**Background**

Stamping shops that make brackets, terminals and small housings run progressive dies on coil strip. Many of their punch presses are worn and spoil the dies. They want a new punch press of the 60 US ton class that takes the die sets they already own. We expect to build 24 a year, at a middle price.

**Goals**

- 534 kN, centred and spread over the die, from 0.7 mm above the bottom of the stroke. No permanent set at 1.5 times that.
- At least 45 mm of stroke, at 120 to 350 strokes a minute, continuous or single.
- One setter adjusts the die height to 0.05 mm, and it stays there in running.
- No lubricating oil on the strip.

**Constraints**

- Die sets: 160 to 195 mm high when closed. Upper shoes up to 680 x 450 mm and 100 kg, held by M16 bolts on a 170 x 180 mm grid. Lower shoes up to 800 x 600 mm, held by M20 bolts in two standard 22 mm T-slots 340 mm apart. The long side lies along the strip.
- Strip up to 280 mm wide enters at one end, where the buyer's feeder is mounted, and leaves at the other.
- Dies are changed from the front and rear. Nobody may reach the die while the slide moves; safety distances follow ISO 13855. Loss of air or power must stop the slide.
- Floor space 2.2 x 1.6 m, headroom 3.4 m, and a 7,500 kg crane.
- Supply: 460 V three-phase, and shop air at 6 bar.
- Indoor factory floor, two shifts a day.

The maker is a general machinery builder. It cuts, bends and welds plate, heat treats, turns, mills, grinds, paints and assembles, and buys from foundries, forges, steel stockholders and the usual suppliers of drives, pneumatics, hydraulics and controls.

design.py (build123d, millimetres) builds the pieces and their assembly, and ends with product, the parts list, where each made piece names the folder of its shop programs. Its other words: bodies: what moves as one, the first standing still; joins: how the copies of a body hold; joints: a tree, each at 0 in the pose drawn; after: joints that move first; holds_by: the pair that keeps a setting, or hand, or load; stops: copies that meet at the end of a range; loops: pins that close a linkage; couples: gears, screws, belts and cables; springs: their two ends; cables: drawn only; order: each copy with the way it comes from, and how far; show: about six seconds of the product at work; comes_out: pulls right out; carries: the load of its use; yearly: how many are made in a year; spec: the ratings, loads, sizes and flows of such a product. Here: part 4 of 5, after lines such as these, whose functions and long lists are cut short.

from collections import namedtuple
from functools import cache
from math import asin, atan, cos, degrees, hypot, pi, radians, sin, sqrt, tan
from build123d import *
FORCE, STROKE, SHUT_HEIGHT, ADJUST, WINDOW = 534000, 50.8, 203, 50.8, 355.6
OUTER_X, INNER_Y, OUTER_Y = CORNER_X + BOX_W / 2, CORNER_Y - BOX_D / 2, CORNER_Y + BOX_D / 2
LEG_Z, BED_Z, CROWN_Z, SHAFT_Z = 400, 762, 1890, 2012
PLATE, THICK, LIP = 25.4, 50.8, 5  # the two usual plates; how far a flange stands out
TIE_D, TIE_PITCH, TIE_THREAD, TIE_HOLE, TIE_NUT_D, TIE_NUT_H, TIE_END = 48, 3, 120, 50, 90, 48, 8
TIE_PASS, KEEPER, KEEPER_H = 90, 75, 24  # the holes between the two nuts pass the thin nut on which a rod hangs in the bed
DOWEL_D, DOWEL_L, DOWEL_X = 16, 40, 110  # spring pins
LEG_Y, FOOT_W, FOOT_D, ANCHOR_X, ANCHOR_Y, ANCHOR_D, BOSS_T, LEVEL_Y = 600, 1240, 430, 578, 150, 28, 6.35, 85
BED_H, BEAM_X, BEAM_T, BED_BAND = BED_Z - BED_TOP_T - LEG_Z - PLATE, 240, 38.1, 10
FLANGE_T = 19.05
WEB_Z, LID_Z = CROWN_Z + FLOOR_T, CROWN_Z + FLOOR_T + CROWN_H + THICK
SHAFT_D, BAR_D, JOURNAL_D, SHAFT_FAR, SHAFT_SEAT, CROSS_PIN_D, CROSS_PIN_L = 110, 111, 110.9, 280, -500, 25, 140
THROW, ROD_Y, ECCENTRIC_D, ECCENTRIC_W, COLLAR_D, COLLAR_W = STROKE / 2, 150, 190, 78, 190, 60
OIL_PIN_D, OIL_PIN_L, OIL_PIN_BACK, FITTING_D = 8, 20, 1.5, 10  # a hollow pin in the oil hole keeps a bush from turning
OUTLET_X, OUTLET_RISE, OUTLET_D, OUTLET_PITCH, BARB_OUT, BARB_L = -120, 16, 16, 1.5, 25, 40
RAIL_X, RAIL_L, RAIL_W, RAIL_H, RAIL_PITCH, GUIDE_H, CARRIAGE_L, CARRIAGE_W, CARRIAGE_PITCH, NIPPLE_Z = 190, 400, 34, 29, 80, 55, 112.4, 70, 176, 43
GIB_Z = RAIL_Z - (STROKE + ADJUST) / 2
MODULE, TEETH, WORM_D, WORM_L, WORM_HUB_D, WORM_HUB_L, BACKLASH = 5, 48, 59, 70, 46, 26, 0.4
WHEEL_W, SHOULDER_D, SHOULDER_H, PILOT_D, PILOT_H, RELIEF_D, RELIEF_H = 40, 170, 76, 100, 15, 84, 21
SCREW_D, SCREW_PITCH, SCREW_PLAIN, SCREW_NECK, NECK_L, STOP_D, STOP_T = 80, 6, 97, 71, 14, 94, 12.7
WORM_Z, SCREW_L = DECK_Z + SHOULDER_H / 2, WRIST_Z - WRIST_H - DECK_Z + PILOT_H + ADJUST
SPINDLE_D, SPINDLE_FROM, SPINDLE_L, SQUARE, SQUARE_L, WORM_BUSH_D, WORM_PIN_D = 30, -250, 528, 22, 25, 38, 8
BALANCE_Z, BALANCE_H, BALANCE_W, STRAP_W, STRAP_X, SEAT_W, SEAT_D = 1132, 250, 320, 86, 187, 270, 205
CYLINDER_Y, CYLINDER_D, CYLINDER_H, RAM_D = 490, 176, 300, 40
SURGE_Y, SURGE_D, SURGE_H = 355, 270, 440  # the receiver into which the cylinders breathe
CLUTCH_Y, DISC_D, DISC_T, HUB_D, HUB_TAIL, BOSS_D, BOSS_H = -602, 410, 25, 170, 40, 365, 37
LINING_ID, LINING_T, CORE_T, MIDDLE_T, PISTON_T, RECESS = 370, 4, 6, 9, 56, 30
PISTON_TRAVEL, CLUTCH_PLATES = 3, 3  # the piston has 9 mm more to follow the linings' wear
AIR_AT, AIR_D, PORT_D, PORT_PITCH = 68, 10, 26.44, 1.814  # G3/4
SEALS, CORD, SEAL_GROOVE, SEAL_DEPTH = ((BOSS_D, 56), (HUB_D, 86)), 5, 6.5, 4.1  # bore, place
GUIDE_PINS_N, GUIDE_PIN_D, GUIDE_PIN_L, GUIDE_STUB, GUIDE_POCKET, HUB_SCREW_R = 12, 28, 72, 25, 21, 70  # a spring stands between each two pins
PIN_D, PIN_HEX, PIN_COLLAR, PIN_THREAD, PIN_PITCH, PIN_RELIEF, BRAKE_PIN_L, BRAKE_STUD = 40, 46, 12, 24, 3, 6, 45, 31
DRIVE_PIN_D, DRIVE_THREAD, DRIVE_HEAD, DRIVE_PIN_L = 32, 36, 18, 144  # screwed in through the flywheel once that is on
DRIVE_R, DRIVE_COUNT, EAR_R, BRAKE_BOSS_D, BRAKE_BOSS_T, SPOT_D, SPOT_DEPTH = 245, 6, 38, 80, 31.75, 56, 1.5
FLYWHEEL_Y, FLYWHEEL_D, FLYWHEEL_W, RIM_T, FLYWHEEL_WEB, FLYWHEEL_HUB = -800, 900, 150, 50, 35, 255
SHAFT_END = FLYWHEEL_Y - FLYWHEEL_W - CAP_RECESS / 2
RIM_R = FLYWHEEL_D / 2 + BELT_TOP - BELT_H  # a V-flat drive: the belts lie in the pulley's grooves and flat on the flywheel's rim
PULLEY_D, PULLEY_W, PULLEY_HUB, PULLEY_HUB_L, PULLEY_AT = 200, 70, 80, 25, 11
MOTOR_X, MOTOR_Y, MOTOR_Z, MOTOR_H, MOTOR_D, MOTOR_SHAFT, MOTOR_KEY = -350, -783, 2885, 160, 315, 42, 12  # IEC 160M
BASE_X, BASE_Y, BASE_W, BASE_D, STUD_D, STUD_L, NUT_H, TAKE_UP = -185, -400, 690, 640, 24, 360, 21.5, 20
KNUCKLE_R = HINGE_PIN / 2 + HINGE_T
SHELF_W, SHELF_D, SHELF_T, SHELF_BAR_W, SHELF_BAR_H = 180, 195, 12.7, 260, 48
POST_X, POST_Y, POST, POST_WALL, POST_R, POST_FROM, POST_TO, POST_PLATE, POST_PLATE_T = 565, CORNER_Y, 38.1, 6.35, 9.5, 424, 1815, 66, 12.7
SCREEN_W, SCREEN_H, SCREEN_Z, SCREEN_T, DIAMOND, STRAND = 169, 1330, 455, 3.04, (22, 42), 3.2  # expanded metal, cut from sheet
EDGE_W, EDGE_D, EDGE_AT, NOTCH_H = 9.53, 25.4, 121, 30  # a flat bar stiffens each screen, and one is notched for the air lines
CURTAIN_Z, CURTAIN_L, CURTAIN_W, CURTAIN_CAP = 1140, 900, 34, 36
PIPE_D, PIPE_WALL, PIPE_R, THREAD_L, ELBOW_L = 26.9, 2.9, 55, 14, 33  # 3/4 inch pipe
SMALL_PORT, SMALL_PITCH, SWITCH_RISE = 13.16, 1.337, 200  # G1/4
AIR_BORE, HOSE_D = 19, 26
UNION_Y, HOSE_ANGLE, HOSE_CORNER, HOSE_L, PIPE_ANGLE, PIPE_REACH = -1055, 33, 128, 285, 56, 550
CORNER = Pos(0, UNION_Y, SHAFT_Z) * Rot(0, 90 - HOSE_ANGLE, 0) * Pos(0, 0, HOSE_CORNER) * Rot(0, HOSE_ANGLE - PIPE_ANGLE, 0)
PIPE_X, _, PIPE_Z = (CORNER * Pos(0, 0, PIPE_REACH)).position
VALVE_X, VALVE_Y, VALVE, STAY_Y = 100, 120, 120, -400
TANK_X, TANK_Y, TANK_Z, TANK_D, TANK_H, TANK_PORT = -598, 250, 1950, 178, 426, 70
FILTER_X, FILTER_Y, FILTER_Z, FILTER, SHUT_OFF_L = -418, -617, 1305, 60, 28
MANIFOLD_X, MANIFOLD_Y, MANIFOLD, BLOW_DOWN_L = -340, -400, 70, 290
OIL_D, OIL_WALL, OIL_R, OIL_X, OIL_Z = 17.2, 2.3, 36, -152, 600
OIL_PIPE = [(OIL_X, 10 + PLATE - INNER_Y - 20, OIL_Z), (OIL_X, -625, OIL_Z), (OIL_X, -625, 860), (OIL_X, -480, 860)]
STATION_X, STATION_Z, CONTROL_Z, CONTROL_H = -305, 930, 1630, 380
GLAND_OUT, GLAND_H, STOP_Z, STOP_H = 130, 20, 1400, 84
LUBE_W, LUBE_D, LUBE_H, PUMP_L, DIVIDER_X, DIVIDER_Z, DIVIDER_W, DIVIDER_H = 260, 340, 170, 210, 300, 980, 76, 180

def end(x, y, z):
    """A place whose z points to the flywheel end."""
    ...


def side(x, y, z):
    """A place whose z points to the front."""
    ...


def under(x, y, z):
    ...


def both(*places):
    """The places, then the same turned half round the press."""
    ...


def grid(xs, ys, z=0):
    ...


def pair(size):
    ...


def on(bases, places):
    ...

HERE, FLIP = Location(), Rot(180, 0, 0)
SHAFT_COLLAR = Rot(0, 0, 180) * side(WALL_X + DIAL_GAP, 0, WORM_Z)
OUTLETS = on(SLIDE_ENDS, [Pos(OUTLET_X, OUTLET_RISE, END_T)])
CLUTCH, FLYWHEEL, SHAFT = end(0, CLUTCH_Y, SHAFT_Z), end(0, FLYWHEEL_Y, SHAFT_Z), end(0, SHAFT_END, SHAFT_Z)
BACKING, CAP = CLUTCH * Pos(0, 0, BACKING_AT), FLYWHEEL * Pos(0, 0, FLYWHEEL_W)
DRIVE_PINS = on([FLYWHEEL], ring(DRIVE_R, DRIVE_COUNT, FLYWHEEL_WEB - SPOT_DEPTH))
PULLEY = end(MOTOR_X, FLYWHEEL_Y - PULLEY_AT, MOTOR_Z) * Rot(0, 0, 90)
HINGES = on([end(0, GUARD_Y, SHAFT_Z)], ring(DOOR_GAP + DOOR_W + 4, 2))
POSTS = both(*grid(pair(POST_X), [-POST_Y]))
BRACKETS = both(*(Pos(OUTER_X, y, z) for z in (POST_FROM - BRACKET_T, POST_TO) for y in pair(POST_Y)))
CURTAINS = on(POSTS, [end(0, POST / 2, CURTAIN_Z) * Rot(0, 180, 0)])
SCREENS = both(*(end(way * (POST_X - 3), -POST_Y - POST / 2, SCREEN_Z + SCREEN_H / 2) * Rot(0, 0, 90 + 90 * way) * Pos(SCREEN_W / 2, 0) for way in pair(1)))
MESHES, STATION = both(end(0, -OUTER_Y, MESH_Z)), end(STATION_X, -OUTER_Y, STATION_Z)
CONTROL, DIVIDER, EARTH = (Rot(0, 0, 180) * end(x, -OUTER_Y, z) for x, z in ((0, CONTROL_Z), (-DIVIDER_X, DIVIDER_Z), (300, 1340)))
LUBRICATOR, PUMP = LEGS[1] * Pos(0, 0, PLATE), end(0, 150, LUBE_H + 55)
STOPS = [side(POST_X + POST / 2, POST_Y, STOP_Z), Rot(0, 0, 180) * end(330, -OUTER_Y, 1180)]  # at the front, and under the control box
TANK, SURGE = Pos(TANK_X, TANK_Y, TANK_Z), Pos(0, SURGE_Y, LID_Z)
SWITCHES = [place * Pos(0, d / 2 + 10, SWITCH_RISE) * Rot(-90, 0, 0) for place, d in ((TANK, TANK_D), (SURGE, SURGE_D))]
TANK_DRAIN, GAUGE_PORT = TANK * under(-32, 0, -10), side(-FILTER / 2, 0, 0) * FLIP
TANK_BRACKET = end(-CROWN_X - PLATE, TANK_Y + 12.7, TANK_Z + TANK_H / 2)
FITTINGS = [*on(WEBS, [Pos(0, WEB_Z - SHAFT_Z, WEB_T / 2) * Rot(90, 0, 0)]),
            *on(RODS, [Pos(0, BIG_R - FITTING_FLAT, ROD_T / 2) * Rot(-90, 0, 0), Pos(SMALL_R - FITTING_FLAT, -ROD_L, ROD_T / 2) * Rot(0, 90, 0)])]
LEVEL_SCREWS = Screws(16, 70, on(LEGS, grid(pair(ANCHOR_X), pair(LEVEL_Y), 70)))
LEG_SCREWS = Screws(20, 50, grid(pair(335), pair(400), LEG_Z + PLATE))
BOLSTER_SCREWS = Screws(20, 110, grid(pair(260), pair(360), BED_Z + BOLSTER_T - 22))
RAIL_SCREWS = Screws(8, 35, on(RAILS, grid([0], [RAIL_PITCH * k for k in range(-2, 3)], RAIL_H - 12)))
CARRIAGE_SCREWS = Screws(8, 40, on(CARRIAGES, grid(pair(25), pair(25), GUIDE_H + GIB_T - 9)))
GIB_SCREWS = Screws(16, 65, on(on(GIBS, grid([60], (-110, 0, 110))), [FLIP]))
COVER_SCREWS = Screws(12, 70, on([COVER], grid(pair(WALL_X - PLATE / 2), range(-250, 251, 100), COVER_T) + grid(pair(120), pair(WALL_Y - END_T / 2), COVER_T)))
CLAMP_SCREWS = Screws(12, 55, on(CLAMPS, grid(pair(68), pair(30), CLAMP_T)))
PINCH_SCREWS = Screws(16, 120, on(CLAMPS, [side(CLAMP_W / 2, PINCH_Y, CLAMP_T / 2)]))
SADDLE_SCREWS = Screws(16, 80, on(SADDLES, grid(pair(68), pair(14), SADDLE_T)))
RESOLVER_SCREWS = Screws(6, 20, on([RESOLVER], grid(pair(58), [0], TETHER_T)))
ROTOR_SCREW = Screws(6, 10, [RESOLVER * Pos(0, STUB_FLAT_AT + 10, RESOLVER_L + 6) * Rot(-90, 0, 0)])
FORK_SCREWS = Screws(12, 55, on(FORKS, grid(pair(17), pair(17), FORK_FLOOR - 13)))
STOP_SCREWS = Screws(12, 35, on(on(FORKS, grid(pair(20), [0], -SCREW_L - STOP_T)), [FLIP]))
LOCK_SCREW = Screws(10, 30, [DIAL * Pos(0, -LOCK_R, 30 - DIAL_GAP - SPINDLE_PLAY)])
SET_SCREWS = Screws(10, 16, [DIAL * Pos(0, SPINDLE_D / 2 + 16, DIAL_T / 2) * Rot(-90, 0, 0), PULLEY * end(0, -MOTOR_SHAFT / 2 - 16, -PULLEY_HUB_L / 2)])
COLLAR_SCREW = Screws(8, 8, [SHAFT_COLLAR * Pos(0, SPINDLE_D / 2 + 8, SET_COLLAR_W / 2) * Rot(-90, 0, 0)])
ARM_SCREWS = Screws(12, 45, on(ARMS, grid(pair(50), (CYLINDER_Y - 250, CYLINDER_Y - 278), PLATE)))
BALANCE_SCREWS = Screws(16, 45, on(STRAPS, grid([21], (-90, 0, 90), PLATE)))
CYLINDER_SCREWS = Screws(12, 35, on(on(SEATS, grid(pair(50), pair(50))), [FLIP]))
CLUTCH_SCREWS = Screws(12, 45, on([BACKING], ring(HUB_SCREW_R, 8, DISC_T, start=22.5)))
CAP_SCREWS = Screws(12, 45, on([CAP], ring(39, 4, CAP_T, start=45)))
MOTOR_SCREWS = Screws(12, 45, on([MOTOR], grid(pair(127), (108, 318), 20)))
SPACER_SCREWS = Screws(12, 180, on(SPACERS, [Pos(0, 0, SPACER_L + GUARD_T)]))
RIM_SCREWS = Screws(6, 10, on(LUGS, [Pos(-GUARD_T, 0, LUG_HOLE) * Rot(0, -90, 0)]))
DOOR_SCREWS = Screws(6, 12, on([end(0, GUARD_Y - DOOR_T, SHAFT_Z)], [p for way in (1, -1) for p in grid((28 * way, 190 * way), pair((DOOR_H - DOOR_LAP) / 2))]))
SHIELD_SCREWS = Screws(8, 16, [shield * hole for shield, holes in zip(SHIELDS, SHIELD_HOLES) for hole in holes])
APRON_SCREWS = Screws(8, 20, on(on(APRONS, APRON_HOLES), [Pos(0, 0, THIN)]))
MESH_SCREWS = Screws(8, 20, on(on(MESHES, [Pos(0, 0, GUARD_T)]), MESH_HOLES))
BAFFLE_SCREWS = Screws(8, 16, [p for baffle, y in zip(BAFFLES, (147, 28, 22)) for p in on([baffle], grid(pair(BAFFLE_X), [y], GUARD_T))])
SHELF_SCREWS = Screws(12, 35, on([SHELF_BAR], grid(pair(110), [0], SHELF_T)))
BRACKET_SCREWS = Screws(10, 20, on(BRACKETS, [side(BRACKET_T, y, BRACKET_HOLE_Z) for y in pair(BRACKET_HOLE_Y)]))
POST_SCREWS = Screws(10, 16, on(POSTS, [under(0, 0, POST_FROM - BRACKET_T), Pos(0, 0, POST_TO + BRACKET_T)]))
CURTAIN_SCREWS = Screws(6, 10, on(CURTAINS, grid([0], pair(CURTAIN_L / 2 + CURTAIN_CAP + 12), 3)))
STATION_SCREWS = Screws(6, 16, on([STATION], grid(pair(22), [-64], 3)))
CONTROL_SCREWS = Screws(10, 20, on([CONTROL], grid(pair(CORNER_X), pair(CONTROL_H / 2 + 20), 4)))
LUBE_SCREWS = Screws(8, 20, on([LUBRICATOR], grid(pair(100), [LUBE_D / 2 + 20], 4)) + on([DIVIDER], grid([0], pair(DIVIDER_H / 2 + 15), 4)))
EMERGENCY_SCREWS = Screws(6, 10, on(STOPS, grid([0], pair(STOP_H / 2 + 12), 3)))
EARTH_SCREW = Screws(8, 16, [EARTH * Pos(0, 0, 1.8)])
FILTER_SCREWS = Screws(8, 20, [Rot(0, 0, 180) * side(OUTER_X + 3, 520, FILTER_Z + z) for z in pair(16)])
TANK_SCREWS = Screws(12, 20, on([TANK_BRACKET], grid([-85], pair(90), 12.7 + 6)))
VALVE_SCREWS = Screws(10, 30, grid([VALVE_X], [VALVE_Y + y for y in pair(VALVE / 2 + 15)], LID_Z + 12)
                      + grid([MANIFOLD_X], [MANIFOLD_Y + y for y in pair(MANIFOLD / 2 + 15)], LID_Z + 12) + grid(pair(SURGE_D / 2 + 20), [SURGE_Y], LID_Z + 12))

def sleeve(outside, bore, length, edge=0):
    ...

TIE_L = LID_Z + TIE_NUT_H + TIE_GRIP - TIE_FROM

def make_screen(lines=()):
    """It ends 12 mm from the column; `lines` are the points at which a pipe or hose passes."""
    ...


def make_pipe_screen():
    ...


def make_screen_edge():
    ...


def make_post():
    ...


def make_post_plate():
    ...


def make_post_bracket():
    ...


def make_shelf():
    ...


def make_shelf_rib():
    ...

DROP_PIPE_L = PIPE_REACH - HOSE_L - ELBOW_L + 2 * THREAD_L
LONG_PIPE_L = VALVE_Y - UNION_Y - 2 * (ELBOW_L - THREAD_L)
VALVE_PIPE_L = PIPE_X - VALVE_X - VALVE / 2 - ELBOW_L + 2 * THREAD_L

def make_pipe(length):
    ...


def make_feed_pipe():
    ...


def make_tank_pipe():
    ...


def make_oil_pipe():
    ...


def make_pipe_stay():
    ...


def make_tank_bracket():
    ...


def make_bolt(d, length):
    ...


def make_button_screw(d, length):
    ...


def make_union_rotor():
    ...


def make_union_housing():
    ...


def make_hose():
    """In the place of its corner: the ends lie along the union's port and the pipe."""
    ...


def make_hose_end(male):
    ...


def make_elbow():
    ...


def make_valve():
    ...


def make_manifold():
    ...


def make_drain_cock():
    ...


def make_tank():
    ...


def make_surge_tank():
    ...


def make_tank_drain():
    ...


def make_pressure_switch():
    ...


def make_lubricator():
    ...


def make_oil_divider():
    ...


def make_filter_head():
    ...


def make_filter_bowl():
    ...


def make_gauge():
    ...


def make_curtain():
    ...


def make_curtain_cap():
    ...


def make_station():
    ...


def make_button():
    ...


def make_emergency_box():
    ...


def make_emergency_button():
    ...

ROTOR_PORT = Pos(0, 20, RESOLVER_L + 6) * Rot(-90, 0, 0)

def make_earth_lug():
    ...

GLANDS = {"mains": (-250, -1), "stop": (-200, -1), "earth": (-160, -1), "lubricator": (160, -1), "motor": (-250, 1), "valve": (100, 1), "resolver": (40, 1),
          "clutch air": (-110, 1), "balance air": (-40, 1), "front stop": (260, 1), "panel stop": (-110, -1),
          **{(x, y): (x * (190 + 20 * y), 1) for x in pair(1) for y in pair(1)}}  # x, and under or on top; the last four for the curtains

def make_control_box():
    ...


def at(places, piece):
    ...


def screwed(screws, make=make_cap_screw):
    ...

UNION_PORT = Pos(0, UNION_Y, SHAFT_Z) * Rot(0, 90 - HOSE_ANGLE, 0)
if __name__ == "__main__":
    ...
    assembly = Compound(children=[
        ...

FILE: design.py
        Pos(0, -OUTER_Y - BED_BAND - SHELF_T, BED_Z - SHELF_T) * make_shelf(),  # Shelf
        side(-SHELF_T / 2, -OUTER_Y - BED_BAND - SHELF_T, BED_Z - SHELF_T) * make_shelf_rib(),  # Shelf rib

        *screwed(SHELF_SCREWS),  # Shelf screw
        *at(BRACKETS, make_post_bracket()),  # Post bracket
        *screwed(BRACKET_SCREWS, make_bolt),  # Bracket screw
        *at(on(POSTS, [Pos(0, 0, POST_FROM + POST_PLATE_T)]), make_post()),  # Post
        *at(on(POSTS, [Pos(0, 0, POST_FROM), Pos(0, 0, POST_TO - POST_PLATE_T)]), make_post_plate()),  # Post plate
        *screwed(POST_SCREWS, make_bolt),  # Post screw
        SCREENS[0] * make_pipe_screen(),  # Pipe screen
        *at(SCREENS[1:], make_screen()),  # Screen
        *at(on(SCREENS, [Pos(EDGE_AT - SCREEN_W / 2, SCREEN_H / 2, -EDGE_D / 2) * Rot(90, 0, 0)]), make_screen_edge()),  # Screen edge
        *at(CURTAINS, make_curtain()),  # Light curtain
        *at(on(CURTAINS, [HERE, Rot(0, 0, 180)]), make_curtain_cap()),  # Curtain cap
        *screwed(CURTAIN_SCREWS, make_button_screw),  # Curtain screw
        SHAFT * make_union_rotor(),  # Union rotor
        SHAFT * Rot(0, 0, HOSE_ANGLE) * make_union_housing(),  # Union housing
        CORNER * make_hose(),  # Hose
        UNION_PORT * Pos(0, 0, 18) * make_hose_end(True),  # Hose nipple
        CORNER * Pos(0, 0, HOSE_L) * FLIP * make_hose_end(False),  # Hose socket
        CORNER * Pos(0, 0, HOSE_L - THREAD_L) * make_pipe(DROP_PIPE_L),  # Drop pipe
        *at([CORNER * Pos(0, 0, PIPE_REACH) * Rot(0, 0, 90) * FLIP, end(PIPE_X, VALVE_Y, PIPE_Z) * Rot(0, 0, 180)], make_elbow()),  # Elbow
        end(PIPE_X, VALVE_Y - ELBOW_L + THREAD_L, PIPE_Z) * make_pipe(LONG_PIPE_L),  # Long pipe
        side(VALVE_X + VALVE / 2 - THREAD_L, VALVE_Y, PIPE_Z) * make_pipe(VALVE_PIPE_L),  # Valve pipe
        end(PIPE_X, STAY_Y, PIPE_Z) * make_pipe_stay(),  # Pipe stay
        Pos(VALVE_X, VALVE_Y, LID_Z) * make_valve(),  # Clutch valve
        Pos(MANIFOLD_X, MANIFOLD_Y, LID_Z) * make_manifold(),  # Balance regulator
        SURGE * make_surge_tank(),  # Surge tank
        *screwed(VALVE_SCREWS),  # Valve screw
        side(MANIFOLD_X - MANIFOLD / 2 + THREAD_L - BLOW_DOWN_L, MANIFOLD_Y, LID_Z + 42) * make_pipe(BLOW_DOWN_L),  # Blow-down pipe
        side(MANIFOLD_X - MANIFOLD / 2 + 2 * THREAD_L - BLOW_DOWN_L, MANIFOLD_Y, LID_Z + 42) * Rot(0, 180, 0) * make_drain_cock(),  # Drain cock
        TANK_BRACKET * make_tank_bracket(),  # Tank bracket
        TANK * make_tank(),  # Air tank
        TANK_DRAIN * make_tank_drain(),  # Tank drain
        *at(SWITCHES, make_pressure_switch()),  # Pressure switch
        *screwed(TANK_SCREWS, make_bolt),  # Tank screw
        HERE * make_tank_pipe(),  # Tank pipe
        HERE * make_feed_pipe(),  # Feed pipe
        Pos(FILTER_X, FILTER_Y, FILTER_Z) * make_filter_head(),  # Filter regulator
        Pos(FILTER_X, FILTER_Y, FILTER_Z) * make_filter_bowl(),  # Filter bowl
        Pos(FILTER_X, FILTER_Y, FILTER_Z) * GAUGE_PORT * make_gauge(),  # Filter gauge
        *screwed(FILTER_SCREWS),  # Filter screw
        HERE * make_oil_pipe(),  # Oil pipe
        LUBRICATOR * make_lubricator(),  # Lubricator
        DIVIDER * make_oil_divider(),  # Oil divider
        *screwed(LUBE_SCREWS),  # Lubricator screw
        STATION * make_station(),  # Switch box
        STATION * make_button(),  # Stop button
        *screwed(STATION_SCREWS, make_button_screw),  # Switch screw
        *at(STOPS, make_emergency_box()),  # Emergency box
        *at(STOPS, make_emergency_button()),  # Emergency button
        *screwed(EMERGENCY_SCREWS, make_button_screw),  # Emergency screw
        CONTROL * make_control_box(),  # Control box
        *screwed(CONTROL_SCREWS, make_bolt),  # Control screw
        EARTH * make_earth_lug(),  # Earth lug
        EARTH * Pos(0, 0, 1) * sleeve(15, 8.4, 0.8),  # Earth washer
        *screwed(EARTH_SCREW, make_bolt),  # Earth screw
    ])


# ---- The product
GREEN, ORANGE, YELLOW = "#84b092 paint", "#f0a058 paint", "#ecd23c paint"
MILD, C45, ALLOY, BRONZE, IRON = "mild steel S235", "steel C45", "alloy steel 42CrMo4", "phosphor bronze", "cast iron"


def made(material, finish, names, **more):
    return {name: {"folder": name.lower().replace(" ", "_").replace("-", "_"), "material": material, "finish": finish, **more} for name in names.split(", ")}


def bought(what, material="steel", finish="steel", **more):
    return {"bought": what, "material": material, "finish": finish, **more}


def standard(norm, finish, **sets):
    return {name.replace("_", " "): {"bought": f"{norm} M{s.d}x{s.length}", "finish": finish} for name, s in sets.items()}


def thread(male, d, pitch, start, stop):
    start, stop = ([0, 0, v] if isinstance(v, (int, float)) else list(v) for v in (start, stop))
    return {"male": male, "d": d, "pitch": pitch, "from": start, "to": stop}

def port(place, d, depth=THREAD_L + 3, pitch=PORT_PITCH):
    """A female thread along the place's -z."""
    return thread(False, d, pitch, place.position, (place * Pos(0, 0, -depth)).position)


def n(name, first=1, last=None):
    """The names of copies first to last."""
    return [f"{name}-{k}" for k in range(first, (last or first) + 1)]


def one(names, k=1):
    return [f"{name}-{k}" for name in names.split(", ")]


def join(kind, these, those):
    """Copies joined in turn; the shorter list is spread over the longer."""
    count = max(len(these), len(those))
    return [[these[k * len(these) // count], those[k * len(those) // count], kind] for k in range(count)]


def threaded_pipe(name, length):
    return made(MILD, GREEN, name, threads=[thread(True, PORT_D, PORT_PITCH, z, z + THREAD_L + 4) for z in (0, length - THREAD_L - 4)])


def put(copies, way=None, travel=None, **more):
    return {"put": copies, **({"from": way, "travel": travel} if way else {}), **more}


def group(name, *steps):
    return {"group": name, "steps": list(steps)}


def share(name, k, each):
    """The copies of the k-th of several like units."""
    return n(name, (k - 1) * each + 1, k * each)


def wire(d, finish, *points, to="frame"):
    """A cable or hose through places and the ways it runs there; its end may be on a moving body."""
    return {"d": d, "finish": finish, "through": [[to if k == len(points) else "frame", list(p), list(way)] for k, (p, way) in enumerate(points, 1)]}


def gland(name):
    x, way = GLANDS[name]
    return (x, BOX_Y, CONTROL_Z + way * (CONTROL_H / 2 + GLAND_H)), (0, 0, -way)


def from_divider(k):
    """The start of the k-th oil line: up the column and in through the far window."""
    x, y = DIVIDER_X - 28 + 8 * k, OUTER_Y + 15
    return ((x, y, DIVIDER_Z + DIVIDER_H / 2), ABOVE), ((x - 170, y, 1410), NEAR)


def oil_line(k, fitting):
    """Along under the crown to a bearing; the rods take theirs in a loop."""
    x, (_, y, _) = 102 + 6 * k, fitting.position
    over = [((200, y, 1900), ABOVE), ((190, y, 2170), ABOVE)] if k in (4, 6) else []
    return wire(6, "clear", *from_divider(k), ((x, 460, 1600), ABOVE), ((x, 370, 1810), NEAR),
                ((x, y + 70, 1810), NEAR), *over, ((fitting * Pos(0, 0, 16)).position, way_of(fitting * FLIP)), to=f"rod {k // 2 - 1}" if k > 3 else "frame")

ABOVE, BELOW, FRONT, REAR, NEAR, FAR = [0, 0, 1], [0, 0, -1], [1, 0, 0], [-1, 0, 0], [0, -1, 0], [0, 1, 0]
ENDS, SIDES = ((1, NEAR), (2, FAR)), ((1, FRONT), (2, REAR))
COLUMN_NAMES = one("Near rear column, Near front column, Far front column, Far rear column")
HANDS, PLATE_NAMES = ("Right-hand", "Left-hand"), one("Brake plate") + n("Clutch plate", 1, CLUTCH_PLATES)
SCREEN_NAMES = one("Pipe screen") + n("Screen", 1, 3)
DOOR_SWINGS, UNSCREWED = (7, 181), 360 * (DOOR_SCREWS.length + 1)  # the hose stops the right door, which opens like the left once it is off
FULL_TURNS, BELT_RATIO = ADJUST / SCREW_PITCH * TEETH * 360, 2 * RIM_R / PULLEY_D


def leg(k):
    return group(f"leg {k}", put(n("Foot plate", k)), put(share("Anchor boss", k, 4), ABOVE, 30), put(share("Left pedestal", k, 2), ABOVE, 50),
                 put(share("Right pedestal", k, 2), ABOVE, 350), put(share("Pedestal slope", k, 2), ABOVE, 350), put(n("Leg top", k), ABOVE, 50),
                 put(share("Locating key", k, 2), ABOVE, 50), put(share("Levelling nut", k, 4), ABOVE, 30), put(share("Levelling screw", k, 4), ABOVE, 80))


def upright(k):
    return group(f"upright {k}", put(n("Upright flange", 2 * k - 1)), put(n("Sill", k), ABOVE, 60), put(COLUMN_NAMES[2 * k - 2:2 * k], ABOVE, 60),
                 put(n("Upright flange", 2 * k), ABOVE, 50), put(share("Gib pad", k, 2), FAR if k == 1 else NEAR, 30))


def wheel(k):
    return group(f"wheel {k}", put(one(f"{HANDS[k - 1]} wheel")), put(n("Wheel washer", k), ABOVE, 30))


def rod(k, way):
    return group(f"rod {k}", put(n("Connecting rod", k)), put(one("Big-end bush, Small-end bush", k), way, 100),
                 put(n("Bush pin", 4 + k), ABOVE, 50), put(n("Oil fitting", 3 + 2 * k), ABOVE, 20), put(n("Oil fitting", 4 + 2 * k), FRONT, 20),
                 put(n("Eccentric", k), [0, -way[1], 0], 150))


def connection(k, way):
    """Built on the bench, where the fork lies on an anvil as its wrist pin is pressed in."""
    return group(f"connection {k}", put(one(f"{HANDS[k - 1]} screw")), put(n("Fork", k), ABOVE, 30), put(share("Fork screw", k, 4), ABOVE, 180),
                 put([f"@rod {k}"], ABOVE, 130), put(n("Wrist pin", k), way, 150))


def counterbalance(k, way):
    return group(f"counterbalance {k}", put(n("Balance face", k)), put(share("Balance strap", k, 2), [0, -way[1], 0], 50), put(n("Balance seat", k), [0, -way[1], 0], 50),
                 put(one("Balance cylinder, Balance rod", k), ABOVE, 50), put(share("Cylinder screw", k, 4), BELOW, 50))


def lined_plate(k):
    return group(f"plate {k}", put([PLATE_NAMES[k - 1]]), put(n("Lining", 2 * k - 1), FAR, 20), put(n("Lining", 2 * k), NEAR, 20))


def post(k):
    inward = FAR if k < 3 else NEAR
    return group(f"post {k}", put(n("Post", k)), put(n("Post plate", 2 * k - 1), BELOW, 20), put(n("Post plate", 2 * k), ABOVE, 20),
                 put([SCREEN_NAMES[k - 1]], [0, -inward[1], 0], 30), put(n("Screen edge", k), inward, 30),
                 put(n("Light curtain", k) + share("Curtain cap", k, 2), inward, 30), put(share("Curtain screw", k, 2), inward, 20))


def way_of(place):
    return [round(v, 4) for v in Plane(place).z_dir]


def drive_in(name, screws):
    """A step for each way from which these screws come."""
    ways = [way_of(p) for p in screws.places]
    return [put([f"{name}-{k + 1}" for k, w in enumerate(ways) if w == way], way, screws.length + 10) for i, way in enumerate(ways) if way not in ways[:i]]


MOTOR_NAME = "IEC foot motor 160M B3, 11 kW, 1760 rpm, 460 V, terminal box at the side"
GUIDE_NAME = "profile rail 35, 400 long, with two preloaded standard carriages and their grease nipples"
CYLINDER_NAME = "round air cylinder 160 x 125, single-acting, vented"
UNION_NAME, HOSE_NAME = "rotary air union G3/4, 10 bar, 1500 rpm", "air hose 19 mm with crimped ends G3/4 and Rp3/4, 10 bar"
FILTER_NAME = "air filter-regulator Rp3/4, 10 bar, with gauge, bracket and a lockable shut-off valve that vents the press"
CURTAIN_NAME, EMERGENCY_NAME = "safety light curtain 900 high, 24 V 5 W, type 4", "latching emergency stop station, 24 V 2 A, 2 NC"
RESOLVER_NAME, SMALL_THREAD = "hollow-shaft resolver, bore 20, 7 V 0.5 W, with tether", thread(True, SMALL_PORT, SMALL_PITCH, -10, 0)
STATION_NAME, BEARING_NAME = "stop button station, 24 V 2 A, 2 NC", "ball bearing 6022-2RS C3, 110 x 170 x 28"
HINGE_NAME = "piano hinge 50 x 1.2, cut to 676, plain steel, undrilled, one leaf swaged"
GREY, BLACK, BOX_Y, RUN_X, PORT_Z = "#8c8c88 plastic", "black rubber", OUTER_Y + GLAND_OUT, OUTER_X + 22, BALANCE_Z + FLANGE_T + 17
CABLES = [  # each enters its unit by a gland or fitting; the clips that hold them to the frame are left out
    wire(24, GREY, ((-760, 860, 12), FRONT), ((-560, 900, 12), FRONT), ((-300, 880, 400), ABOVE), ((-250, BOX_Y, 1100), ABOVE), gland("mains")),  # three phases and earth
    wire(6, "#9cc43c plastic", ((EARTH * Pos(0, 27, 2.8)).position, ABOVE), ((-230, 640, 1370), (1, 1, -1)), gland("earth")),  # the frame's own earth
    wire(22, GREY, ((-560, -560, MOTOR_Z - 110), BELOW), ((-628, -470, 2600), BELOW), ((-570, -450, 2410), (1, 0.3, -1)), ((-RUN_X, -200, 2340), FAR),
         ((-RUN_X, 560, 2340), FAR), ((-250, BOX_Y, 2050), BELOW), gland("motor")),
    wire(8, BLACK, ((VALVE_X, VALVE_Y + 55, PIPE_Z + 70), FAR), ((200, 300, LID_Z + 60), FAR), ((200, OUTER_Y, LID_Z + 40), FAR), ((100, BOX_Y, 2250), BELOW), gland("valve")),
    wire(10, BLACK, ((LUBRICATOR * PUMP * Pos(0, 0, PUMP_L)).position, FAR), ((20, 800, 270), FAR), ((60, 860, 400), ABOVE), ((160, BOX_Y, 1200), ABOVE), gland("lubricator")),
    wire(8, BLACK, ((45, INNER_Y + 35, SHAFT_Z), FRONT), ((80, OUTER_Y, SHAFT_Z), FAR), gland("resolver")),
    wire(6, BLACK, ((SWITCHES[0] * Pos(0, 0, 65)).position, FAR), ((-420, OUTER_Y + 30, 2150), (1, 1, 0)), ((-110, BOX_Y, 2000), BELOW), gland("clutch air")),
    wire(6, BLACK, ((SWITCHES[1] * Pos(0, 0, 65)).position, FAR), ((-40, BOX_Y, 2400), BELOW), gland("balance air")),
    wire(6, BLACK, ((STOPS[0] * Pos(0, STOP_H / 2, 30)).position, ABOVE), ((POST_X + 50, POST_Y + 40, 1850), ABOVE), ((400, BOX_Y, 1930), REAR), gland("front stop")),
    wire(6, BLACK, ((STOPS[1] * Pos(0, STOP_H / 2, 30)).position, ABOVE), ((-220, 670, 1290), FRONT), gland("panel stop")),
    wire(18, GREY, ((STATION_X, -OUTER_Y - 26, STATION_Z + 70), ABOVE), ((-380, -610, 1040), REAR), ((-462, -610, 900), BELOW), ((-426, -610, 630), (0.2, 0.2, -1)),
         ((-410, -545, 440), FAR), ((-410, 560, 440), FAR), ((-200, BOX_Y, 900), ABOVE), gland("stop")),
    *(wire(6, BLACK, ((x * POST_X, y * (POST_Y - POST / 2 - CURTAIN_W - 4), CURTAIN_Z + (CURTAIN_L + CURTAIN_CAP) / 2), (0, -y, 0)), ((x * 500, y * 390, 1780), ABOVE),
           ((x * RUN_X, y * 390 + 110, 1970 - 10 * y), FAR), ((x * RUN_X, OUTER_Y, 1970 - 10 * y), FAR), gland((x, y)))
      for x in pair(1) for y in pair(1)),  # light curtains
    wire(18, BLACK, ((-760, 340, 9), FRONT), ((-520, 200, 250), (0.3, -1, 1)), ((-430, -300, 900), (0, -0.4, 1)), ((FILTER_X, -470, FILTER_Z), NEAR),
         ((FILTER_X, FILTER_Y + FILTER / 2 + SHUT_OFF_L, FILTER_Z), NEAR)),  # shop air
    wire(12, BLACK, ((TANK_X + TANK_D / 2, TANK_Y, TANK_Z + 360), FRONT), ((-440, 100, 2420), NEAR), ((MANIFOLD_X, MANIFOLD_Y + MANIFOLD / 2, LID_Z + 50), NEAR)),  # tank to regulator
    wire(10, BLACK, ((MANIFOLD_X - 20, MANIFOLD_Y - MANIFOLD / 2, LID_Z + 50), NEAR), ((-412, -500, 2400), BELOW), ((-420, -572, 1790), BELOW), ((-425, -600, 1676), (0.3, 0, -1)),
         ((-290, -600, 1500), (1, 0, -0.8)), ((-130, -OUTER_Y, 1440), FAR), ((-130, -520, 1260), BELOW), ((-CYLINDER_D / 2, -CYLINDER_Y, PORT_Z), FRONT)),  # regulator to counterbalance
    *(wire(HOSE_D, BLACK, ((-SURGE_D / 2 + 2, SURGE_Y + 20 * y, LID_Z + 90), REAR), ((-450, 255 + 75 * y, 2400), BELOW), ((-470, 330 * y, 1500), BELOW),
           ((-330, 399 * y, PORT_Z), FRONT), ((-130, 399 * y, PORT_Z), FRONT), ((-62, (CYLINDER_Y - 62) * y, PORT_Z), (1, y, 0)))
      for y in pair(1)),  # surge tank to both cylinders
    wire(12, BLACK, ((90, LEG_Y + 110, PLATE + LUBE_H), ABOVE), ((130, 850, 400), ABOVE), ((DIVIDER_X, OUTER_Y + 35, 780), ABOVE),
         ((DIVIDER_X, OUTER_Y + 35, DIVIDER_Z - DIVIDER_H / 2), ABOVE)),  # oil from the pump
    *(oil_line(k, fitting) for k, fitting in enumerate(FITTINGS)),
    wire(18, BLACK, (OIL_PIPE[-1], FAR), ((-160, -430, 920), ABOVE), ((-150, -400, 1000), (1, 1, 2)), ((OUTLETS[0] * Pos(0, -BARB_L, BARB_OUT)).position, ABOVE), to="slide"),
    wire(18, BLACK, (OIL_PIPE[0], FAR), ((0, -330, OIL_Z - 10), FRONT), ((120, 0, 540), FAR), ((60, 230, 420), BELOW),
         ((0, LEG_Y - LUBE_D / 2, PLATE + LUBE_H - 30), FAR)),  # spent oil runs down from the slide, through the oil pipe and back to the tank
]

product = {
    "name": "60-ton straight-side punch press",
    "yearly": 24,
    "pieces": {
        **made(MILD, GREEN, "Foot plate, Anchor boss, Left pedestal, Right pedestal, Pedestal slope, Leg top, Locating key, Bed floor, Bed post, Bed beam, Bed end, Bed top, "
               "Upright flange, Near rear column, Near front column, Far front column, Far rear column, Sill, Crown floor, Crown post, Crown wall, Crown end, "
               "Bearing web, Crown lid, Gib, Balance strap, Balance face, Balance seat, Motor base, Guard spacer, Guard back, Guard lug, Guard band, "
               "Guard nose, Guard face, Door, Door bar, Finger cup, Guard eye, Clutch shield, Apron, Pipe stay, Tank bracket, Gib pad, Oil dam"),
        **made(MILD, GREEN, "Brake boss", threads=[thread(False, PIN_THREAD, PIN_PITCH, 0, BRAKE_BOSS_T)]),
        **threaded_pipe("Drop pipe", DROP_PIPE_L), **threaded_pipe("Long pipe", LONG_PIPE_L), **threaded_pipe("Valve pipe", VALVE_PIPE_L),
        **threaded_pipe("Blow-down pipe", BLOW_DOWN_L),
        **made(MILD, ORANGE, "Slide face, Slide end, Slide side, Slide pillar, Slide deck, Slide cover, Balance arm, Shroud"),
        **made(MILD, YELLOW, "Post, Post plate"),
        **made(MILD, "#34302e paint", "Screen, Pipe screen, Screen edge, Window mesh, Strip gate, Post bracket, Shelf, Shelf bar, Shelf rib, Tank pipe, Feed pipe, Oil pipe, "
               "Notched gate, Near baffle, Far baffle, Top baffle"),
        **made(MILD, "blackened steel", "Stop plate, End cap, Inner sleeve, Middle sleeve, Gib shim"),
        **made(C45, GREEN, "Bolster"),
        **made(C45, "steel", "Clutch hub, Piston, Backing disc, Middle plate, Brake plate, Clutch plate"),
        **made(C45, "blackened steel", "Connecting rod, Fork, Worm shaft, Saddle key, Screw clamp, Resolver shaft"),
        **made(C45, "zinc steel", "Dial"),
        **made(C45, "ground steel", "Wheel washer"),
        **made(ALLOY, "ground steel", "Crankshaft, Eccentric, Wrist pin"),
        **made(ALLOY, "blackened steel", "Worm, Guide pin"),
        **made(ALLOY, "steel", "Tie rod", threads=[thread(True, TIE_D, TIE_PITCH, z, z + TIE_THREAD) for z in (0, TIE_L - TIE_THREAD)]),
        **made(C45, GREEN, "Tie nut", threads=[thread(False, TIE_D, TIE_PITCH, 0, TIE_NUT_H)]),
        **made(ALLOY, "steel", "Right-hand screw, Left-hand screw", threads=[thread(True, SCREW_D, SCREW_PITCH, -SCREW_L, -SCREW_PLAIN)]),
        **made(BRONZE, "bronze", "Right-hand wheel, Left-hand wheel", threads=[thread(False, SCREW_D, SCREW_PITCH, -PILOT_H, SHOULDER_H + PILOT_H - RELIEF_H)]),
        **made(ALLOY, "blackened steel", "Brake pin", threads=[thread(True, PIN_THREAD, PIN_PITCH, -BRAKE_STUD, -PIN_RELIEF)]),
        **made(ALLOY, "blackened steel", "Drive pin", threads=[thread(True, DRIVE_THREAD, PIN_PITCH, -FLYWHEEL_WEB, -PIN_RELIEF)]),
        **made(BRONZE, "bronze", "Main bush, Big-end bush, Small-end bush"),
        **made(IRON, "grey paint", "Flywheel", threads=[port(FLYWHEEL.inverse() * p, DRIVE_THREAD, FLYWHEEL_WEB - SPOT_DEPTH, PIN_PITCH) for p in DRIVE_PINS]),
        **made(IRON, "blackened steel", "Pulley"),
        **made("spring steel", "blackened steel", "Brake spring"),
        **standard("ISO4762", "blackened steel", Leg_screw=LEG_SCREWS, Bolster_screw=BOLSTER_SCREWS, Fork_screw=FORK_SCREWS, Stop_screw=STOP_SCREWS,
                   Lock_screw=LOCK_SCREW, Cover_screw=COVER_SCREWS, Rail_screw=RAIL_SCREWS, Carriage_screw=CARRIAGE_SCREWS, Gib_screw=GIB_SCREWS,
                   Arm_screw=ARM_SCREWS, Cylinder_screw=CYLINDER_SCREWS, Clutch_screw=CLUTCH_SCREWS, Cap_screw=CAP_SCREWS, Spacer_screw=SPACER_SCREWS,
                   Apron_screw=APRON_SCREWS, Shelf_screw=SHELF_SCREWS, Valve_screw=VALVE_SCREWS, Filter_screw=FILTER_SCREWS, Shield_screw=SHIELD_SCREWS,
                   Lubricator_screw=LUBE_SCREWS, Saddle_screw=SADDLE_SCREWS, Clamp_screw=CLAMP_SCREWS, Pinch_screw=PINCH_SCREWS, Resolver_screw=RESOLVER_SCREWS),

        **standard("ISO4762", GREEN, Balance_screw=BALANCE_SCREWS),

        **standard("ISO4017", "blackened steel", Levelling_screw=LEVEL_SCREWS, Motor_screw=MOTOR_SCREWS, Mesh_screw=MESH_SCREWS, Baffle_screw=BAFFLE_SCREWS, Bracket_screw=BRACKET_SCREWS,
                   Post_screw=POST_SCREWS, Tank_screw=TANK_SCREWS, Control_screw=CONTROL_SCREWS),
        **standard("ISO7380", "blackened steel", Band_screw=RIM_SCREWS, Door_screw=DOOR_SCREWS, Curtain_screw=CURTAIN_SCREWS, Switch_screw=STATION_SCREWS,
                   Emergency_screw=EMERGENCY_SCREWS),
        **standard("ISO4026", "blackened steel", Set_screw=SET_SCREWS, Collar_screw=COLLAR_SCREW, Rotor_screw=ROTOR_SCREW),
        **standard("ISO4017", "zinc steel", Earth_screw=EARTH_SCREW),
        "Levelling nut": {"bought": "ISO4032 M16", "finish": GREEN}, "Jack nut": {"bought": "ISO4032 M24"}, "Rod nut": {"bought": "ISO4032 M24"},
        "Jack stud": {"bought": f"ROD M{STUD_D}x{STUD_L}"}, "Cross pin": {"bought": f"ISO2338 {CROSS_PIN_D}x{CROSS_PIN_L}"},
        "Keeper nut": bought(f"thin hexagon nut ISO 8675 M{TIE_D} x {TIE_PITCH}", threads=[thread(False, TIE_D, TIE_PITCH, 0, KEEPER_H)]),
        "V-ring": bought("V-ring shaft seal VA-110", "rubber NBR", "black rubber"),
        **{name: bought(f"slotted spring pin ISO 8752 {d} x {length}, heavy duty", "spring steel", "blackened steel") for name, d, length in (
            ("Frame dowel", DOWEL_D, DOWEL_L), ("Hub pin", DOWEL_D, DOWEL_L), ("Worm pin", WORM_PIN_D, 45), ("Bush pin", OIL_PIN_D, OIL_PIN_L))},
        "Outer seal": {"bought": f"ORING {BOSS_D - 2 * CORD}x{CORD}", "material": "rubber NBR"}, "Inner seal": {"bought": f"ORING {HUB_D - 2 * CORD}x{CORD}", "material": "rubber NBR"},
        "Mesh washer": bought("penny washer M8, 30 x 1.5", finish="zinc steel"),
        "Oil fitting": bought("straight oil-line fitting M10x1", "brass", "brass", threads=[thread(True, FITTING_D, 1, -5.5, 0)]),
        "Lubricator": bought("circulating oil unit 12 l, 1 l/min, 460 V 180 W, earthed, with filter, cooler and pressure switch",
                             finish="grey paint", grams=26000),  # ISO VG 68
        "Oil divider": bought("progressive oil divider, 8 outlets", finish="zinc steel"),  # a steady flow to the bushes
        "Oil outlet": bought("hose barb elbow M16x1.5, hose 13 mm", "brass", "brass", threads=[thread(True, OUTLET_D, OUTLET_PITCH, -12, 0)]),
        "Oil plug": bought("taper screw plug DIN906 M16x1.5, hexagon socket 8", threads=[thread(True, OUTLET_D, OUTLET_PITCH, -10, 0)]),
        "Resolver": bought(RESOLVER_NAME, "aluminium", "black paint"),
        "Resolver rotor": bought(RESOLVER_NAME, threads=[port(ROTOR_PORT, 6, 10, 1)]),
        "Pressure switch": bought("adjustable pressure switch G1/4, 1 to 10 bar, 24 V 2 A, open at rest, with snubber", "brass", "brass",
                                  threads=[SMALL_THREAD]),  # the clutch's is set to 5.2 bar; the snubber rides out the tank's dip as the clutch fills
        "Tank drain": bought("drain cock G1/4, 16 bar", "brass", "black paint", threads=[SMALL_THREAD]),
        "Worm bush": bought("flanged sintered bush 30 x 38 x 30, flange 46 x 4", "sintered bronze", "bronze"),
        "Shaft collar": bought("set collar DIN 705 A 30 x 45 x 16", finish="blackened steel", threads=[port(SHAFT_COLLAR.inverse() * COLLAR_SCREW.places[0], 8, 8, 1.25)]),
        "Guide rail": bought(GUIDE_NAME, "bearing steel", "ground steel"),
        "Guide carriage": bought(GUIDE_NAME, "bearing steel", "ground steel", threads=[port(p, 8, 12, 1.25) for p in grid(pair(25), pair(25), GUIDE_H)]),
        "Bearing inner ring": bought(BEARING_NAME, "bearing steel", "ground steel"), "Bearing outer ring": bought(BEARING_NAME, "bearing steel", "ground steel"),
        "Lining": bought(f"moulded friction facing {DISC_D} x {LINING_ID} x {LINING_T}", "phenolic laminate", "#5a4634 plastic"),  # fibre and resin
        "V-belt": bought("V-belt B, 17 x 11, inside length 3700", "rubber", "black rubber"),
        "Motor": bought(MOTOR_NAME, IRON, "#3f7189 paint", grams=85000), "Motor shaft": bought(MOTOR_NAME, C45),
        "Balance cylinder": bought(CYLINDER_NAME, "aluminium", "aluminium", grams=9000, threads=[port(p * FLIP, 12, 20, 1.75) for p in grid(pair(50), pair(50))]),
        "Balance rod": bought(CYLINDER_NAME, C45, "chrome", threads=[thread(True, 24, 3, 0, 55)]),
        "Union rotor": bought(UNION_NAME, threads=[thread(True, PORT_D, PORT_PITCH, -16, 0)]),
        "Union housing": bought(UNION_NAME, "aluminium", GREEN, threads=[port(side(33, 0, SHAFT_END - UNION_Y), PORT_D)]),
        "Hose": bought(HOSE_NAME, "rubber NBR", "#4c4a46 rubber"),
        "Hose nipple": bought(HOSE_NAME, finish="zinc steel", threads=[thread(True, PORT_D, PORT_PITCH, 0, 16)]),
        "Hose socket": bought(HOSE_NAME, finish="zinc steel", threads=[port(FLIP, PORT_D, THREAD_L)]),
        "Elbow": bought("malleable iron pipe elbow Rp3/4", "ductile iron", GREEN, threads=[port(way * Pos(0, 0, ELBOW_L), PORT_D) for way in (HERE, Rot(0, 90, 0))]),
        "Clutch valve": bought("monitored dual solenoid valve 3/2, Rp3/4, 24 V 15 W, closed at rest", "aluminium", "grey paint", grams=4500,
                               threads=[port(p, PORT_D) for p in both(side(VALVE / 2, 0, PIPE_Z - LID_Z))]),
        "Balance regulator": bought("air regulator Rp3/4 with check and relief valves, 10 bar", "aluminium", "black paint", threads=[port(side(-MANIFOLD / 2, 0, 42) * FLIP, PORT_D)]),
        "Drain cock": bought("drain cock Rp3/4, 10 bar", "brass", GREEN, threads=[port(FLIP, PORT_D)]),
        "Air tank": bought("air receiver 9 l, 11 bar, Rp3/4, with lug and safety valve", finish="#5f8460 paint",
                           threads=[*(port(p, PORT_D) for p in (under(0, 0, -10), end(0, -TANK_D / 2 - 10, TANK_PORT))),
                                    *(port(TANK.inverse() * p, SMALL_PORT, 14, SMALL_PITCH) for p in (SWITCHES[0], TANK_DRAIN))]),
        "Surge tank": bought("air receiver 22 l, 11 bar, with foot, drain and safety valve", finish="#5f8460 paint", grams=12000,
                             threads=[port(SURGE.inverse() * SWITCHES[1], SMALL_PORT, 14, SMALL_PITCH)]),
        "Filter regulator": bought(FILTER_NAME, "aluminium", "white paint",
                                   threads=[port(end(0, -FILTER / 2, 0), PORT_D), port(under(0, 0, -FILTER / 2), 44, 12, 2), port(GAUGE_PORT, SMALL_PORT, 14, SMALL_PITCH)]),
        "Filter bowl": bought(FILTER_NAME, "aluminium", "black paint", grams=150, threads=[thread(True, 44, 2, -FILTER / 2, 10 - FILTER / 2)]),
        "Filter gauge": bought(FILTER_NAME, finish="black paint", grams=60, threads=[SMALL_THREAD]),
        "Guard leaf": bought(HINGE_NAME, MILD, GREEN), "Door leaf": bought(HINGE_NAME, MILD, GREEN),
        "Light curtain": bought(CURTAIN_NAME, "aluminium", "#eab030 paint", grams=1000), "Curtain cap": bought(CURTAIN_NAME, "PA6", "black plastic"),
        "Switch box": bought(STATION_NAME, "aluminium", "#b8bcc4 paint", grams=400), "Stop button": bought(STATION_NAME, "PA6", "black plastic"),
        "Emergency box": bought(EMERGENCY_NAME, "PA6", "#ecd23c plastic", grams=120), "Emergency button": bought(EMERGENCY_NAME, "PA6", "#c0281e plastic"),
        "Control box": bought("press control 460 V, earthed, with isolator, fuses, contactor, overload relay, 11 kW converter, 24 V supply and safety relays, "
                              "two-hand run buttons, resolver cams for top stop and anti-repeat, brake monitor, filter fan and glands", finish=GREEN, grams=35000),
        "Earth lug": bought("crimp ring terminal M8, 4-6 mm2, bare", "copper", "tin"),  # the paint is masked under it
        "Earth washer": bought("toothed lock washer DIN 6798 A 8.4 x 15 x 0.8", "spring steel", "zinc steel"),
    },
    "bodies": {
        "frame": one("Foot plate"),
        # The brake plate, the middle plates and the outer clutch plates float on their pins too, by a part of the piston's travel
        "crank": one("Crankshaft, Cross pin, V-ring, Resolver shaft, Resolver rotor, Rotor screw, Clutch hub, Outer seal, Inner seal, Backing disc, Inner sleeve, Middle sleeve, "
                     "End cap, Union rotor") + [c for k in (1, 2) for c in one("Eccentric, Saddle key, Middle plate, Bearing inner ring", k)] + n("Saddle screw", 1, 8)
        + n("Guide pin", 1, GUIDE_PINS_N) + n("Hub pin", 1, 4) + n("Clutch screw", 1, 8) + n("Brake spring", 1, GUIDE_PINS_N) + n("Cap screw", 1, 4),
        "piston": one("Piston"),
        "flywheel": one("Flywheel") + n("Bearing outer ring", 1, 2) + n("Drive pin", 1, DRIVE_COUNT) + n("Clutch plate", 2, 3) + n("Lining", 5, 8),
        "clutch plate": one("Clutch plate") + n("Lining", 3, 4),
        "rotor": one("Motor shaft, Pulley") + n("Set screw", 2),
        "slide": one("Slide face, Slide deck, Slide cover, Oil outlet, Oil plug")
        + [c for k in (1, 2) for c in one("Slide end, Slide side, Slide pillar, Worm bush, Wheel washer, Screw clamp, Balance arm, Balance rod, Rod nut", k)]
        + n("Cover screw", 1, 16) + n("Clamp screw", 1, 8) + n("Guide rail", 1, 4) + n("Rail screw", 1, 20) + n("Arm screw", 1, 8),
        "worm": one("Worm, Worm shaft, Worm pin, Shaft collar, Collar screw, Dial, Set screw"),
        "lock": one("Lock screw"),
        **{f"pinch {k}": n("Pinch screw", k) for k in (1, 2)},
        **{f"rod {k}": one("Connecting rod, Big-end bush, Small-end bush", k) + n("Bush pin", 4 + k) + n("Oil fitting", 3 + 2 * k, 4 + 2 * k) for k in (1, 2)},
        **{f"wheel {k}": one(f"{HANDS[k - 1]} wheel") for k in (1, 2)},
        **{f"screw {k}": one(f"{HANDS[k - 1]} screw") + one("Fork, Wrist pin, Stop plate", k) + share("Fork screw", k, 4) + share("Stop screw", k, 2) for k in (1, 2)},
        **{f"door {k}": one("Door, Door leaf", k) for k in (1, 2)},
        **{f"door screw {k}": n("Door screw", k) for k in range(1, 9)},
    },
    "joins": [
        *(j for these, those in (  # MIG fillet welds; the hinges and screens are spot welded
            (n("Foot plate", 1, 2), n("Anchor boss", 1, 8)), (n("Left pedestal", 1, 4), n("Right pedestal", 1, 4)), (n("Leg top", 1, 2), n("Locating key", 1, 4)),
            *((n(f"{hand} pedestal", 1, 4), n(name, 1, count)) for hand in ("Left", "Right") for name, count in (("Foot plate", 2), ("Leg top", 2), ("Pedestal slope", 4))),
            *((one(plate), n(name, 1, count)) for plate in ("Bed floor", "Bed top") for name, count in (("Bed post", 4), ("Bed beam", 2))),
            (n("Bed beam", 1, 2), n("Bed post", 1, 4)), (one("Bed floor"), n("Bed end", 1, 2)), (one("Bed end"), one("Oil pipe")),
            *((one("Upright flange", k) + one("Upright flange", k + 2), COLUMN_NAMES) for k in (1, 2)), (n("Sill", 1, 2), COLUMN_NAMES), (n("Gib pad", 1, 4), COLUMN_NAMES),
            *((one(plate), n(name, 1, count)) for plate in ("Crown floor", "Crown lid") for name, count in (("Crown post", 4), ("Crown wall", 2), ("Crown end", 1))),
            *((n("Crown wall", k), n("Bearing web", 1, 4)) for k in (1, 2)), (one("Crown lid"), one("Pipe stay")), (n("Crown wall", 2), one("Tank bracket")),
            (n("Crown wall", 1, 2), n("Crown post", 2, 4) + one("Crown post")), (n("Crown post", 1, 2), n("Brake boss", 1, 2)),
            (one("Crown floor"), n("Bearing web", 2, 4)), (one("Oil dam"), one("Crown floor") + n("Crown post", 1, 2)),
            *((one(plate), n(name, 1, 2)) for plate in ("Slide face", "Slide deck") for name in ("Slide pillar", "Slide end", "Slide side")),
            (n("Balance face", 1, 2), n("Balance strap", 1, 4)), (n("Balance face", 1, 2), n("Balance seat", 1, 2)),
            (one("Guard back"), n("Guard lug", 1, 4) + one("Shroud")), (one("Guard face"), one("Guard band, Guard nose, Door bar") + n("Guard leaf", 1, 2)),
            (one("Guard band"), one("Guard nose, Guard eye")), (one("Door bar"), one("Finger cup")), (n("Door", 1, 2), n("Door leaf", 1, 2)), (SCREEN_NAMES, n("Screen edge", 1, 4)),
            (one("Shelf bar"), one("Shelf, Shelf rib")), (one("Shelf"), one("Shelf rib")), (n("Post", 1, 4), n("Post plate", 1, 8)), (n("Post", 1, 4), SCREEN_NAMES),
        ) for j in join("weld", these, those)),
        *(j for these, those in (
            (one("Bed top, Crown floor"), n("Frame dowel", 1, 8)), (n("Bearing web", 1, 4), n("Main bush", 1, 4)), (one("Crankshaft"), one("Cross pin, Resolver shaft, V-ring")),
            (n("Connecting rod", 1, 2), n("Big-end bush", 1, 2)), (n("Connecting rod", 1, 2), n("Small-end bush", 1, 2)), (n("Fork", 1, 2), n("Wrist pin", 1, 2)),
            (one("Worm shaft"), one("Worm pin")), (n("Slide side", 1, 2), n("Worm bush", 1, 2)), (one("Crankshaft"), one("Clutch hub") + n("Bearing inner ring", 1, 2)),
            (one("Backing disc"), n("Guide pin", 1, GUIDE_PINS_N)), (one("Clutch hub"), n("Hub pin", 1, 4)), (one("Flywheel"), n("Bearing outer ring", 1, 2)),
            (n("Bearing web", 1, 4) + n("Connecting rod", 1, 2), n("Bush pin", 1, 6)),
        ) for j in join("press", these, those)),
        *join("glue", PLATE_NAMES, n("Lining", 1, 8)),  # bonded under heat, then faced to the pack's thickness
    ],
    "joints": [  # the levelling screws and the motor's jack nuts are set with a spanner and locked, and have no joints here
        {"name": "motor", "type": "hinge", "on": "frame", "moves": "rotor", "at": list(PULLEY.position), "axis": NEAR},
        {"name": "flywheel", "type": "hinge", "on": "frame", "moves": "flywheel", "at": list(FLYWHEEL.position), "axis": NEAR},
        {"name": "crank", "type": "hinge", "on": "frame", "moves": "crank", "at": [0, 0, SHAFT_Z], "axis": NEAR, "holds_by": ["Piston-1", "Lining-2"],
         "after": {"clutch": PISTON_TRAVEL}},
        {"name": "clutch", "type": "slide", "on": "crank", "moves": "piston", "at": list(CLUTCH.position), "axis": NEAR, "range": [0, PISTON_TRAVEL]},
        {"name": "plate float", "type": "slide", "on": "flywheel", "moves": "clutch plate", "at": list(BACKING.position), "axis": FAR, "range": [0, PISTON_TRAVEL]},
        {"name": "slide", "type": "slide", "on": "frame", "moves": "slide", "at": [0, 0, GIB_Z], "axis": ABOVE, "range": [-STROKE - ADJUST, 0]},
        {"name": "lock", "type": "screw", "on": "worm", "moves": "lock", "at": list(LOCK_SCREW.places[0].position), "axis": FRONT, "pitch": 1.5, "range": [0, 17 * 360], "comes_out": True},
        {"name": "shut height", "type": "hinge", "on": "slide", "moves": "worm", "at": [0, 0, WORM_Z], "axis": REAR, "range": [0, FULL_TURNS],
         "after": {"lock": 720, "pinch 1": 180, "pinch 2": 180}},
        *(j for k, y in zip((1, 2), pair(ROD_Y)) for j in (
            {"name": f"rod {k}", "type": "hinge", "on": "crank", "moves": f"rod {k}", "at": [0, y, SHAFT_Z + THROW], "axis": NEAR},
            {"name": f"wheel {k}", "type": "hinge", "on": "slide", "moves": f"wheel {k}", "at": [0, y, WORM_Z], "axis": ABOVE},
            {"name": f"screw {k}", "type": "slide", "on": "slide", "moves": f"screw {k}", "at": [0, y, WORM_Z], "axis": ABOVE, "range": [0, ADJUST],
             "holds_by": [f"Screw clamp-{k}", f"{HANDS[k - 1]} screw-1"]},
            {"name": f"pinch {k}", "type": "screw", "on": "slide", "moves": f"pinch {k}", "at": list(PINCH_SCREWS.places[k - 1].position), "axis": FRONT, "pitch": 2,
             "range": [0, 18 * 360], "comes_out": True})),
        *({"name": f"door screw {k}", "type": "screw", "on": "frame", "moves": f"door screw {k}", "at": list(p.position), "axis": NEAR, "pitch": 1, "range": [0, UNSCREWED],
           "comes_out": True} for k, p in enumerate(DOOR_SCREWS.places, 1)),
        *({"name": f"door {k}", "type": "hinge", "on": "frame", "moves": f"door {k}", "at": list((HINGES[k - 1] * Pos(0, 0, KNUCKLE_R)).position), "axis": way,
           "range": [0, DOOR_SWINGS[k - 1]], "after": {f"door screw {4 * k - i}": UNSCREWED for i in range(4)}} for k, way in ((1, ABOVE), (2, BELOW))),
    ],
    "stops": [{"joint": "clutch", "at": 0, "between": ["Piston-1", "Lining-2"]}, {"joint": "clutch", "at": PISTON_TRAVEL, "between": ["Piston-1", "Lining-3"]},
              {"joint": "plate float", "at": 0, "between": ["Lining-4", "Middle plate-1"]}, {"joint": "plate float", "at": PISTON_TRAVEL, "between": ["Lining-3", "Piston-1"]},
              {"joint": "screw 1", "at": 0, "between": ["Fork-1", "Screw clamp-1"]}, {"joint": "screw 1", "at": ADJUST, "between": ["Stop plate-1", "Right-hand wheel-1"]},
              {"joint": "lock", "at": 0, "between": ["Lock screw-1", "Slide side-1"]},
              *({"joint": f"pinch {k}", "at": 0, "between": one("Pinch screw, Screw clamp", k)} for k in (1, 2))],
